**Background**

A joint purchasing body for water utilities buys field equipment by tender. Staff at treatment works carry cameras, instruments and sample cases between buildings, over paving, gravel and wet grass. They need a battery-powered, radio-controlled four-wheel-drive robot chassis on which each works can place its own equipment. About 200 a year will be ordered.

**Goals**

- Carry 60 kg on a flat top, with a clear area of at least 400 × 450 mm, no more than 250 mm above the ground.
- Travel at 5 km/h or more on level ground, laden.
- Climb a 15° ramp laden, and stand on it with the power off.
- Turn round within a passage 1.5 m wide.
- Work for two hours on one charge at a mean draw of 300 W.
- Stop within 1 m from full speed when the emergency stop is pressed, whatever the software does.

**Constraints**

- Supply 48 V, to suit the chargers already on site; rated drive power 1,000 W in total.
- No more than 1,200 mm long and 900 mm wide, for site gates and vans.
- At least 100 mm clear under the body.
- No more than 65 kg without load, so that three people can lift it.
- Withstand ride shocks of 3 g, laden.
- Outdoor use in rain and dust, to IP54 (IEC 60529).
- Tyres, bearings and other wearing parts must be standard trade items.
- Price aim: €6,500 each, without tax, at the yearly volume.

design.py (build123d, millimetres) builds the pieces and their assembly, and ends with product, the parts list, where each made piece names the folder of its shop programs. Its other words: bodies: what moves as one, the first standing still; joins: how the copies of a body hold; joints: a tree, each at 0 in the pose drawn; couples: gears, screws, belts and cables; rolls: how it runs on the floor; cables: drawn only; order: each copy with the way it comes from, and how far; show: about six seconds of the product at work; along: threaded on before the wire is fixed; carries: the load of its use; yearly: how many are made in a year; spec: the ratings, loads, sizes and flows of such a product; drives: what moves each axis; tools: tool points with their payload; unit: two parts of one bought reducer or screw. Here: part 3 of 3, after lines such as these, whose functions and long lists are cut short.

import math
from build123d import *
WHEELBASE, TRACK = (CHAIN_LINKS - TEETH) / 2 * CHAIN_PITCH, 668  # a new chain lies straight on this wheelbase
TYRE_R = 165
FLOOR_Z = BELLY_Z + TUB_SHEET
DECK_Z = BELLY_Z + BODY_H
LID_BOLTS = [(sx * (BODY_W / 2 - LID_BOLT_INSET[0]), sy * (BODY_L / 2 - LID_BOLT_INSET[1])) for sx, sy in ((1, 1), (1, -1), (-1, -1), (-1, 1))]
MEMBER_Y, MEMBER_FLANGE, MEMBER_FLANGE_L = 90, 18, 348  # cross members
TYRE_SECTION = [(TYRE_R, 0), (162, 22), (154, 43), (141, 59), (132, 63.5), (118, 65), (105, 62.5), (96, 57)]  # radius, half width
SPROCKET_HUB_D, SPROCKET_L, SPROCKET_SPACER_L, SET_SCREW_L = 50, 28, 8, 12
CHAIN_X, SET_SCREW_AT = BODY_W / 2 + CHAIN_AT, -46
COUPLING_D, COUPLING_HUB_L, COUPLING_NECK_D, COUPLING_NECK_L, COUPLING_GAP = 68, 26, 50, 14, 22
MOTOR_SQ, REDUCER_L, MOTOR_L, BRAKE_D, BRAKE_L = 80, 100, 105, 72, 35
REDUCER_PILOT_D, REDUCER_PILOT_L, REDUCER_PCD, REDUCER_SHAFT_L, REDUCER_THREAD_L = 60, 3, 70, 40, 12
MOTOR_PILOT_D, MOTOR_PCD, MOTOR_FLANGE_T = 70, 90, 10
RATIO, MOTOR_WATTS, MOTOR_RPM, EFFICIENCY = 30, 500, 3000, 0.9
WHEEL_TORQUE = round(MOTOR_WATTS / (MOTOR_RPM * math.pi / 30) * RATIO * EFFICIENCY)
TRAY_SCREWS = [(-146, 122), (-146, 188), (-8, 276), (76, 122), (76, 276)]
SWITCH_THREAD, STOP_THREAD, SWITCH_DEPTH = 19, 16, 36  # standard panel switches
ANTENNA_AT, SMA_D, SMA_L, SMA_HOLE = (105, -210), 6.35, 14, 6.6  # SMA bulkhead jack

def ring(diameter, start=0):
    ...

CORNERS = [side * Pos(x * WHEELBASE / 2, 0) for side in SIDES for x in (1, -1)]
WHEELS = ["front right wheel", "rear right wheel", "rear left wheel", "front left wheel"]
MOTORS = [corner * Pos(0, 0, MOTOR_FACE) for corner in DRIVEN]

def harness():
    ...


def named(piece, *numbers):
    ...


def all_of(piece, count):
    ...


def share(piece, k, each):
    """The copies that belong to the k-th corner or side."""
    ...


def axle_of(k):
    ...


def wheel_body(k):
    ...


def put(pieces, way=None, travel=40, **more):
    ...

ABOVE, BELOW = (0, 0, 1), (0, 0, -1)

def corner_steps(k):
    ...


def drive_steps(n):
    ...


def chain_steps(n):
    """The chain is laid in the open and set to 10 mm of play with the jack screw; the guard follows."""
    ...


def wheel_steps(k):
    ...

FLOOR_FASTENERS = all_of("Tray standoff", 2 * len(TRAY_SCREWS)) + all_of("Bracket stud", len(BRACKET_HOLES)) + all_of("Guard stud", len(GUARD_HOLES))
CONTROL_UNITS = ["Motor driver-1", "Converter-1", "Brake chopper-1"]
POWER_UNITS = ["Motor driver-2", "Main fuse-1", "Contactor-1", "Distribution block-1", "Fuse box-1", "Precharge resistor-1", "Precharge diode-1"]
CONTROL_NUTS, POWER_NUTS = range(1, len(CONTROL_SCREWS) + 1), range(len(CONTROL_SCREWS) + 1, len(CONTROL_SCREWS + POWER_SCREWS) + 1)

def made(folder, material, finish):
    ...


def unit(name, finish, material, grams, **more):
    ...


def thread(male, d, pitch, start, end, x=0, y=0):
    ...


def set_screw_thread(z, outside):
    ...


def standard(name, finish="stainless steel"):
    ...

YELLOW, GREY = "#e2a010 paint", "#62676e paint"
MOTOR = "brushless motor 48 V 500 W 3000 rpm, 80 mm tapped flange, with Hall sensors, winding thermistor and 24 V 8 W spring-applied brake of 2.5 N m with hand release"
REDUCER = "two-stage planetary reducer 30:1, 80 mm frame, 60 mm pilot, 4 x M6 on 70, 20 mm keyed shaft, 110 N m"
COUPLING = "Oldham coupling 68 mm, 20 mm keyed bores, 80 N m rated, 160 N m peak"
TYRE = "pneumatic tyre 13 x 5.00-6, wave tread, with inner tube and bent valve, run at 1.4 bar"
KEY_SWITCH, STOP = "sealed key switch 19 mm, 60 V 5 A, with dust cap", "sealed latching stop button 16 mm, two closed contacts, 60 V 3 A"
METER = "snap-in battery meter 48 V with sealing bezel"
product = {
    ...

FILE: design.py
    "pieces": {
        # tub and corner brackets are of the cold-forming grade S355MC (EN 10149-2), which takes the tight bends, at 80 HRB or less for the pressed-in studs
        "Tub": made("tub", "structural steel S355", YELLOW),
        "End rail": made("end_rail", "steel DC01", YELLOW),
        "Cross member": made("cross_member", "steel DC01", YELLOW),
        "Battery cheek": made("battery_cheek", "steel DC01", YELLOW),
        "Jack post": made("jack_post", "mild steel S235", YELLOW),
        "Lashing eye": made("lashing_eye", "mild steel S235", YELLOW),
        "Corner bracket": made("corner_bracket", "structural steel S355", YELLOW),
        "Lid nut": made("lid_nut", "mild steel S235", YELLOW),
        "Lid": made("lid", "aluminium 5052-H32", GREY),
        "Lid rib": made("lid_rib", "aluminium 5052-H32", "aluminium"),
        "Control plate": made("control_plate", "steel DC01", "#585d64 paint"),
        "Panel gasket": made("panel_gasket", "foam", "black foam"),
        "Doubler": made("doubler", "mild steel S235", "zinc steel"),
        "Axle housing": made("axle_housing", "aluminium 6061-T6", "#17181a anodised"),
        "Drive axle": made("drive_axle", "steel C45", "blackened steel"),
        "Idler axle": made("idler_axle", "steel C45", "blackened steel"),
        "Inner spacer": made("inner_spacer", "free-cutting steel 11SMnPb30", "blackened steel"),
        "Outer spacer": made("outer_spacer", "aluminium 6061-T6", "aluminium"),
        "Sprocket spacer": made("sprocket_spacer", "free-cutting steel 11SMnPb30", "blackened steel"),
        "Motor bracket": made("motor_bracket", "mild steel S235", "zinc steel"),
        "Chain guard": made("chain_guard", "aluminium 5052-H32", "aluminium"),
        "Chain guide": unit("acetal flat bar 40 x 20, sold by the metre, sawn to 36 mm and drilled", "white plastic", "acetal (POM)", 39),
        "Hub": made("hub", "aluminium 6061-T6", "aluminium"),
        "Rim half": made("rim_half", "aluminium 5052-H32", "aluminium"),
        "Battery pad": made("battery_pad", "foam", "black foam"),
        "Battery strap": made("battery_strap", "steel DC01", "zinc steel"),
        "Control tray": made("control_tray", "aluminium 5052-H32", "aluminium"),
        "Power tray": made("power_tray", "aluminium 5052-H32", "aluminium"),
        "Mixer board": made("mixer_board", "FR4", "green plastic"),
        "Reducer": unit(REDUCER, "steel", "steel", 1600, threads=[thread(False, 6, 1, 0, -REDUCER_THREAD_L, x, y) for x, y in ring(REDUCER_PCD, 45)]),
        "Reducer shaft": unit(REDUCER, "steel", "steel", 450),
        "Reducer input": unit(REDUCER, "steel", "steel", 80),
        "Motor": unit(MOTOR, "black paint", "aluminium", 1450, threads=[thread(False, 5, 0.8, -REDUCER_L, -REDUCER_L - MOTOR_FLANGE_T, x, y) for x, y in ring(MOTOR_PCD, 45)]),
        "Motor brake": unit(MOTOR, "dark grey paint", "steel", 500),
        "Brake lever": unit(MOTOR, "red paint", "steel", 25),
        "Motor rotor": unit(MOTOR, "steel", "steel", 550),
        "Coupling hub": unit(COUPLING, "aluminium", "aluminium", 175, threads=[set_screw_thread(COUPLING_NECK_L / 2, COUPLING_NECK_D)]),
        "Coupling disc": unit(COUPLING, "black plastic", "acetal (POM)", 60),
        "Sprocket": unit("sprocket ISO 606 08B-1, 16 induction-hardened teeth, 20 mm keyed bore", "blackened steel", "steel C45", 410, threads=[set_screw_thread(SET_SCREW_AT, SPROCKET_HUB_D)]),
        "Chain": unit("roller chain 08B-1, 120 links with joining link", "blackened steel", "steel", 1050),
        "Tyre": unit(TYRE, "#2c2b2b rubber", "rubber NR", 1750),
        "Inner tube": unit(TYRE, "black rubber", "rubber", 260),
        "Valve": unit(TYRE, "brass", "brass", 15),
        "Bearing inner ring": standard("BEARING 6204", "steel"),
        "Bearing outer ring": standard("BEARING 6204", "steel"),
        "Axle circlip": unit("circlip DIN 471 20 x 1.2", "blackened steel", "spring steel", 1.3),
        "Bore circlip": unit("circlip DIN 472 47 x 1.75", "blackened steel", "spring steel", 6.1, flexible=True),
        "Shaft seal": unit("radial shaft seal DIN 3760 A 28 x 47 x 7", "black rubber", "rubber NBR", 12),
        "Sprocket key": unit("parallel key DIN 6885 A 6 x 6 x 25", "steel", "steel C45", 7),
        "Coupling key": unit("parallel key DIN 6885 A 6 x 6 x 28", "steel", "steel C45", 8),
        "Hub key": unit("parallel key DIN 6885 A 6 x 6 x 36", "steel", "steel C45", 10),
        "Hub washer": unit("hardened shaft end washer 9 x 28 x 4, 35 HRC", "zinc steel", "steel C45", 17),
        "Wall washer": unit("thick plain washer M6, 6.4 x 16 x 3", "stainless steel", "stainless steel", 4),
        "Reducer key": unit("parallel key DIN 6885 A 6 x 6 x 28", "steel", "steel C45", 8),
        "Wear strip": unit("self-adhesive nylon wear strip 20 x 3", "white plastic", "PA6", 11),
        "Motor pad": unit("self-adhesive sponge rubber pad 60 x 30 x 9.5", "black rubber", "rubber CR", 8),
        "Slot seal": unit("self-adhesive semi-closed-cell EPDM foam strip 25 x 8, 3 kPa, for up to 90% squeeze", "black foam", "foam", 2),
        "Edge trim": unit("self-adhesive rubber edge trim for 5 mm plate", "black rubber", "rubber EPDM", 9),
        "Cable post": unit("self-adhesive nylon cable tie post, 30 mm high", "white plastic", "PA6", 4),
        "Lid washer": unit("bonded sealing washer M8, 8.4 x 16 x 1.6", "stainless steel", "stainless steel", 2),
        # soft enough for four corner bolts: squeezed 33% at the corners and 26% midway
        "Lid gasket": unit("self-adhesive semi-closed-cell EPDM foam tape 10 x 3, 3 kPa", "black foam", "foam", 9),
        "Cable bushing": unit("nylon snap bushing for a 30 mm hole", "black plastic", "PA6", 2),
        "Battery": unit("lithium battery pack 48 V 20 Ah, 13S8P, with 50 A protection board and thermistor", "blue plastic", "lithium cells", 5400),
        "Motor driver": unit("brushless motor driver 48 V, 20 A rated, 35 A peak, with thermistor input, ready contact and speed pulse", "dark grey paint", "aluminium", 380),
        "Pack fuse": unit("blade fuse 58 V 10 A in its covered self-adhesive holder", "black plastic", "PA6", 10),
        "Main fuse": unit("MIDI fuse 58 V 40 A in its covered holder", "black plastic", "PA6-GF30", 45),
        "Contactor": unit("DC contactor 60 V 50 A, coil 24 V 4 W", "light grey plastic", "PBT-GF30", 140),
        "Distribution block": unit("two-pole distribution terminal block 100 A", "red plastic", "PA6", 80),
        "Fuse box": unit("terminal box with blade fuses 58 V: control 3 A, charging 7.5 A", "dark grey plastic", "PA6", 70),
        "Precharge resistor": unit("aluminium-clad resistor 100 ohm 25 W", "brass", "aluminium", 15),
        "Precharge diode": unit("potted blocking diode 200 V 3 A", "black plastic", "PBT-GF30", 8),
        "Brake chopper": unit("brake chopper 56 V with its 5 ohm resistor, 600 W for 10 s, and a fused voltage tap", "aluminium", "aluminium", 190),
        "Converter": unit("DC-DC converter 48 V to 24 V 3 A", "aluminium", "aluminium", 120),
        "Receiver": unit("radio control receiver 2.4 GHz 5 V, six channels, with failsafe, on a self-adhesive base", "black plastic", "ABS", 18),
        "Lid plug": unit("keyed 16-way connector 10 A on a self-adhesive base", "white plastic", "PA6", 20),
        "Start button": unit("sealed metal push button 19 mm, 24 V 2 A", "stainless steel", "stainless steel", 20, threads=[thread(True, SWITCH_THREAD, 1, 0, -12)]),
        "Key switch": unit(KEY_SWITCH, "chrome", "zinc", 35, threads=[thread(True, SWITCH_THREAD, 1, 0, -12)]),
        "Key cap tether": unit(KEY_SWITCH, "black rubber", "rubber", 1),
        "Switch nut": unit("panel nut M19 x 1", "chrome", "brass", 4, threads=[thread(False, SWITCH_THREAD, 1, 0, 3)]),
        "Stop switch": unit(STOP, "black plastic", "PA6", 12, threads=[thread(True, STOP_THREAD, 1, 0, -12)]),
        "Stop mushroom": unit(STOP, "#d8222e plastic", "PA6", 4),
        "Stop nut": unit("panel nut M16 x 1", "chrome", "brass", 3, threads=[thread(False, STOP_THREAD, 1, 0, 3)]),
        "Charging socket": unit("sealed flanged two-pole charging socket 60 V 10 A with cap", "black plastic", "PA6", 25),
        "Battery meter": unit(METER, "black plastic", "ABS", 18),
        "Meter window": unit(METER, "#8d9296 plastic", "acrylic", 1),
        "Antenna socket": unit("sealed SMA bulkhead antenna jack", "brass", "brass", 4, threads=[thread(True, SMA_D, 0.706, 0, SMA_L)]),
        "Antenna nut": unit("SMA panel nut 1/4-36", "brass", "brass", 0.5, threads=[thread(False, SMA_D, 0.706, 0, 2)]),
        # every screw without a lock nut has a nylon patch; it seals the threads of the floor's standoffs and of the doublers
        # the drive's cap screws are class 12.9, its set screws 45H
        **{name: standard(size, "blackened steel") for name, size in {
            "Set screw": "ISO4026 M6x12", "Coupling screw": "ISO4026 M6x12", "Reducer screw": "ISO4762 M6x16", "Motor screw": "ISO4762 M5x30"}.items()},
        # what is pressed into the floor is of hardened steel, harder than the sheet
        **{name: standard(size, "zinc steel") for name, size in {"Bracket stud": "STUD M5x15", "Guard stud": "STUD M5x12", "Tray standoff": "STANDOFF M5x8"}.items()},

        **{name: standard(size) for name, size in {
            "Wall screw": "ISO4762 M6x12", "Housing screw": "ISO4762 M6x20", "Jack screw": "ISO4762 M6x25",
            "Bracket nut": "ISO7040 M5", "Reducer washer": "ISO7089 M6", "Guard nut": "ISO7040 M5", "Guide screw": "TAPPING 3.5x13",
            "Hub screw": "ISO4762 M8x20", "Rim bolt": "ISO4762 M6x16", "Rim nut": "ISO7040 M6", "Wheel washer": "ISO7089 M8", "Wheel bolt": "ISO4762 M8x20",
            "Cheek nut": "CLINCH M5", "Strap screw": "ISO7380 M5x8", "Tray screw": "ISO7380 M5x10", "Tray nut": "CLINCH M4",
            "Unit screw": "ISO4762 M4x10", "Board standoff": "STANDOFF M3x10", "Board screw": "ISO4762 M3x8", "Lid bolt": "ISO4762 M8x12",
            "Panel shim": "ISO7089 M5", "Panel nut": "CLINCH M5", "Panel screw": "ISO7380 M5x8", "Socket screw": "ISO7380 M3x8", "Socket nut": "ISO4032 M3"}.items()},
    },
    "bodies": {"frame": ["Tub-1"], **{wheel: wheel_body(k) for k, wheel in enumerate(WHEELS, 1)},
               "right rotor": ["Motor rotor-1", "Reducer input-1"], "left rotor": ["Motor rotor-2", "Reducer input-2"]},
    "joins": [
        # MIG stitches on cross members (to the floor and both walls), jack posts (at their ends, clear of the thread) and cheeks,
        # spot welds on end rails and corner brackets, a fillet under each lid nut and along both sides of each lashing eye;
        # the seams that cross under the gasket are welded shut and ground flush, but drawn open
        *[[c, "Tub-1", "weld"] for c in all_of("Cross member", 2) + all_of("Jack post", 2) + all_of("Lashing eye", 4) + all_of("Battery cheek", 2) + all_of("End rail", 2) + all_of("Corner bracket", 4)],
        *[[f"Corner bracket-{k}", f"End rail-{1 if y > 0 else 2}", "weld"] for k, (_, y) in enumerate(LID_BOLTS, 1)],
        *[[f"Lid nut-{k}", f"Corner bracket-{k}", "weld"] for k in range(1, 5)],
        *[[c, "Tub-1", "press"] for c in FLOOR_FASTENERS],
        *[[c, f"Cross member-{n}", "snap"] for n in (1, 2) for c in share("Cable bushing", n, 4)],
        *[[f"Cheek nut-{n}", f"Battery cheek-{n}", "press"] for n in (1, 2)],
        *[[c, axle_of(k), "press"] for k in range(1, 5) for c in share("Bearing inner ring", k, 2)],
        *[[f"Shaft seal-{k}", f"Axle housing-{k}", "press"] for k in range(1, 5)],
        # the tube's air presses the beads onto the rim's seats and flanges
        *[[c, f"Tyre-{k}", "press"] for k in range(1, 5) for c in share("Rim half", k, 2)],
        # the valve is vulcanised to its tube
        *[[f"Valve-{k}", f"Inner tube-{k}", "glue"] for k in range(1, 5)],
        *[[c, "Control tray-1", "press"] for c in named("Tray nut", *CONTROL_NUTS) + all_of("Board standoff", 4)],
        *[[c, "Power tray-1", "press"] for c in named("Tray nut", *POWER_NUTS)],
        *[[c, "Lid-1", "press"] for c in all_of("Panel nut", 4)],
        *[[c, "Tub-1", "glue"] for c in ["Lid gasket-1", *all_of("Wear strip", 6), *[c for p in ("Battery pad", "Motor pad", "Slot seal", "Cable post") for c in all_of(p, 2)]]],
        *[[f"Edge trim-{n}", f"Motor bracket-{n}", "glue"] for n in (1, 2)],
        # the ribs are bonded with structural acrylic, so that nothing marks the lid's top
        *[[c, "Lid-1", "glue"] for c in ("Lid rib-1", "Lid rib-2", "Lid plug-1", "Receiver-1", "Panel gasket-1")],
        ["Battery pad-3", "Battery strap-1", "glue"], ["Pack fuse-1", "Battery-1", "glue"],
        ["Meter window-1", "Battery meter-1", "glue"], ["Battery meter-1", "Control plate-1", "snap"],
    ],
    "joints": [
        *[{"name": wheel, "type": "hinge", "on": "frame", "moves": wheel, "at": list(corner.position), "axis": [-1, 0, 0]} for wheel, corner in zip(WHEELS, CORNERS)],
        *[{"name": rotor, "type": "hinge", "on": "frame", "moves": rotor, "at": list(motor.position), "axis": [-1, 0, 0]} for rotor, motor in zip(("right rotor", "left rotor"), MOTORS)],
    ],
    "couples": [
        *[{"follows": WHEELS[2 * n - 1], "drive": WHEELS[2 * n - 2], "between": named("Sprocket", 2 * n, 2 * n - 1), "belt": f"Chain-{n}"} for n in (1, 2)],
        *[{"follows": rotor, "drive": WHEELS[2 * n - 2], "ratio": RATIO, "between": [f"Reducer input-{n}", f"Reducer shaft-{n}"], "unit": True} for n, rotor in ((1, "right rotor"), (2, "left rotor"))],
    ],
    "drives": [{"joint": WHEELS[2 * n - 2], "by": [f"Motor-{n}", f"Motor rotor-{n}"], "rated": WHEEL_TORQUE, "peak": 2 * WHEEL_TORQUE, "speed": MOTOR_RPM * 6 / RATIO, "brake": True} for n in (1, 2)],
    "rolls": {"along": [0, 1, 0], "wheels": [[wheel, f"Tyre-{k}"] for k, wheel in enumerate(WHEELS, 1)]},
    "tools": [{"on": "Lid-1", "at": [0, 0, DECK_Z], "payload_kg": 60}],
    "carries": [{"on": ["Lid-1"], "newtons": 600}],
    # Rails
    #   48 V, 40 A: battery, main fuse, contactor, distribution block (6 mm2); from there to each driver (4 mm2, 12 A rated, 24 A peak),
    #     and on from the right driver to the brake chopper (1.5 mm2, 11 A), which holds the bus to 56 V when the pack takes no charge
    #   48 V, 10 A: battery, pack fuse, fuse box (1 mm2); from there 3 A to the lid plug and key switch, and on to the meter, the converter and,
    #     through the stop's second contact, the precharge resistor and diode to the block; the diode keeps the bus from feeding the converter
    #   53.3 V, 5 A: charging socket, lid plug, fuse box, pack fuse, battery; the charger ends at 4.1 V a cell, which leaves 90 Wh for braking
    #   24 V, 3 A: converter to the mixer board; through the stop's first contact to the contactor coil (0.17 A) and both brakes (0.33 A each)
    #   5 V, 0.5 A: the board's regulator, for its controller and the receiver
    # Loads and inputs
    #   each motor: its driver, by a three-core phase cable (orange); its Hall sensors, and its thermistor in one loop with the brake lever's contact: the same driver, seven cores (grey)
    #   each driver: the board, six cores (grey): speed, direction and enable out, ready contact and speed pulse back
    #   each brake and the coil: a switch on the board, two cores (black); if either ready contact opens, the board sets both brakes and disables both drivers without its controller
    #   bus voltage: the chopper's fused tap, board (red); the contactor closes on a precharged bus only, and the brakes set on a lost or high one
    #   stop and start buttons: lid plug, fuse box, board (blue); receiver: lid plug, fuse box, board, four cores (white); antenna: the receiver, coaxial (brown)
    #   the board's serial socket is left free for a payload computer's commands and odometry
    # The leads are tied in bundles at the bushings and on the cable posts; the ties and the leads' plugs aren't drawn
    "cables": harness(),
    "order": [
        *[{"group": f"cheek {n}", "steps": [put(f"Battery cheek-{n}"), put(f"Cheek nut-{n}", path=[[0, 0, -10], [0, 40, 0]])]} for n in (1, 2)],
        put("Tub-1"), *[put(f"Cross member-{n}", ABOVE, 110, turn={"at": [0, y, FLOOR_Z], "axis": [0, 0, 1], "angle": 30}) for n, y in ((1, MEMBER_Y), (2, -MEMBER_Y))],
        put(all_of("End rail", 2), ABOVE, 110), *[put(f"@cheek {n}", ABOVE, 110) for n in (1, 2)],
        *[put(f"Jack post-{n}", path=[[x, 0, 0], [0, 0, 110]]) for n, x in ((1, -20), (2, 20))],
        put(share("Lashing eye", 1, 2), (1, 0, 0)), put(share("Lashing eye", 2, 2), (-1, 0, 0)),
        *[{"group": f"gusset {k}", "steps": [put(f"Corner bracket-{k}"), put(f"Lid nut-{k}", ABOVE)]} for k in range(1, 5)],
        *[put(f"@gusset {k}", path=[[-x / 4, -y / 4, 0], [0, 0, 30]]) for k, (x, y) in enumerate(LID_BOLTS, 1)],
        put(FLOOR_FASTENERS, BELOW),
        put(share("Cable bushing", 1, 4), (0, -1, 0)), put(share("Cable bushing", 2, 4), (0, 1, 0)),
        put(all_of("Wear strip", 6), ABOVE, 110), put(all_of("Chain guide", 4), ABOVE, 70), put(share("Guide screw", 1, 4), (0, 1, 0), 20), put(share("Guide screw", 2, 4), (0, -1, 0), 20),
        *[step for k in range(1, 5) for step in corner_steps(k)],
        *drive_steps(1), *drive_steps(2), *chain_steps(1), *chain_steps(2), put(all_of("Cable post", 2), ABOVE, 110),
        {"group": "control tray", "steps": [
            put("Control tray-1"), put(named("Tray nut", *CONTROL_NUTS) + all_of("Board standoff", 4), BELOW), put(CONTROL_UNITS + ["Mixer board-1"], ABOVE),
            put(named("Unit screw", *CONTROL_NUTS) + all_of("Board screw", 4), ABOVE, 60)]},
        {"group": "power tray", "steps": [put("Power tray-1"), put(named("Tray nut", *POWER_NUTS), BELOW), put(POWER_UNITS, ABOVE), put(named("Unit screw", *POWER_NUTS), ABOVE, 60)]},
        put("@control tray", ABOVE, 110), put("@power tray", ABOVE, 110), put(all_of("Tray screw", 2 * len(TRAY_SCREWS)), ABOVE, 110),
        {"group": "pack", "steps": [put("Battery-1"), put("Pack fuse-1", (0, -1, 0))]},
        put(all_of("Battery pad", 2), ABOVE, 110), put("@pack", ABOVE, 110),
        {"group": "strap", "steps": [put("Battery strap-1"), put("Battery pad-3", BELOW, 90)]},
        put("@strap", ABOVE, 110), put(all_of("Strap screw", 2), ABOVE, 110),
        *[step for k in range(1, 5) for step in wheel_steps(k)],
        {"group": "panel", "steps": [
            put("Control plate-1"), put("Start button-1", ABOVE, 50), put(["Key switch-1", "Key cap tether-1"], ABOVE, 50), put(["Stop switch-1", "Stop mushroom-1"], ABOVE, 60),
            put(all_of("Switch nut", 2) + ["Stop nut-1"], BELOW, 50), put("Charging socket-1", ABOVE, 70), put(all_of("Socket screw", 4), ABOVE),
            put(all_of("Socket nut", 4), BELOW, 50), put(["Battery meter-1", "Meter window-1"], ABOVE, 50)]},
        {"group": "lid", "steps": [
            put("Lid-1"), put(all_of("Panel nut", 4) + all_of("Lid rib", 2) + ["Antenna socket-1", "Lid plug-1", "Receiver-1"], BELOW), put("Antenna nut-1", ABOVE),
            put("Panel gasket-1", ABOVE), put(all_of("Panel shim", 4), ABOVE), put("@panel", ABOVE, 50), put(all_of("Panel screw", 4), ABOVE)]},
        put("Lid gasket-1", ABOVE, 130), put("@lid", ABOVE, 170), put(all_of("Lid washer", 4), ABOVE, 130), put(all_of("Lid bolt", 4), ABOVE, 140),
    ],
    "show": [{"move": {"roll": 1100}, "seconds": 2.2}, {"move": {"roll": -400}, "seconds": 2.6}, {"move": {"roll": 0}, "seconds": 1.2}],
    "spec": {"size": [TRACK + 2 * max(w for _, w in TYRE_SECTION), WHEELBASE + 2 * TYRE_R, 2 * TYRE_R], "grams": 61000, "volts": 48, "watts": 2 * MOTOR_WATTS,
             "loads": [{"joint": WHEELS[k], "newton_metres": 2 * WHEEL_TORQUE} for k in (0, 2)]},
}
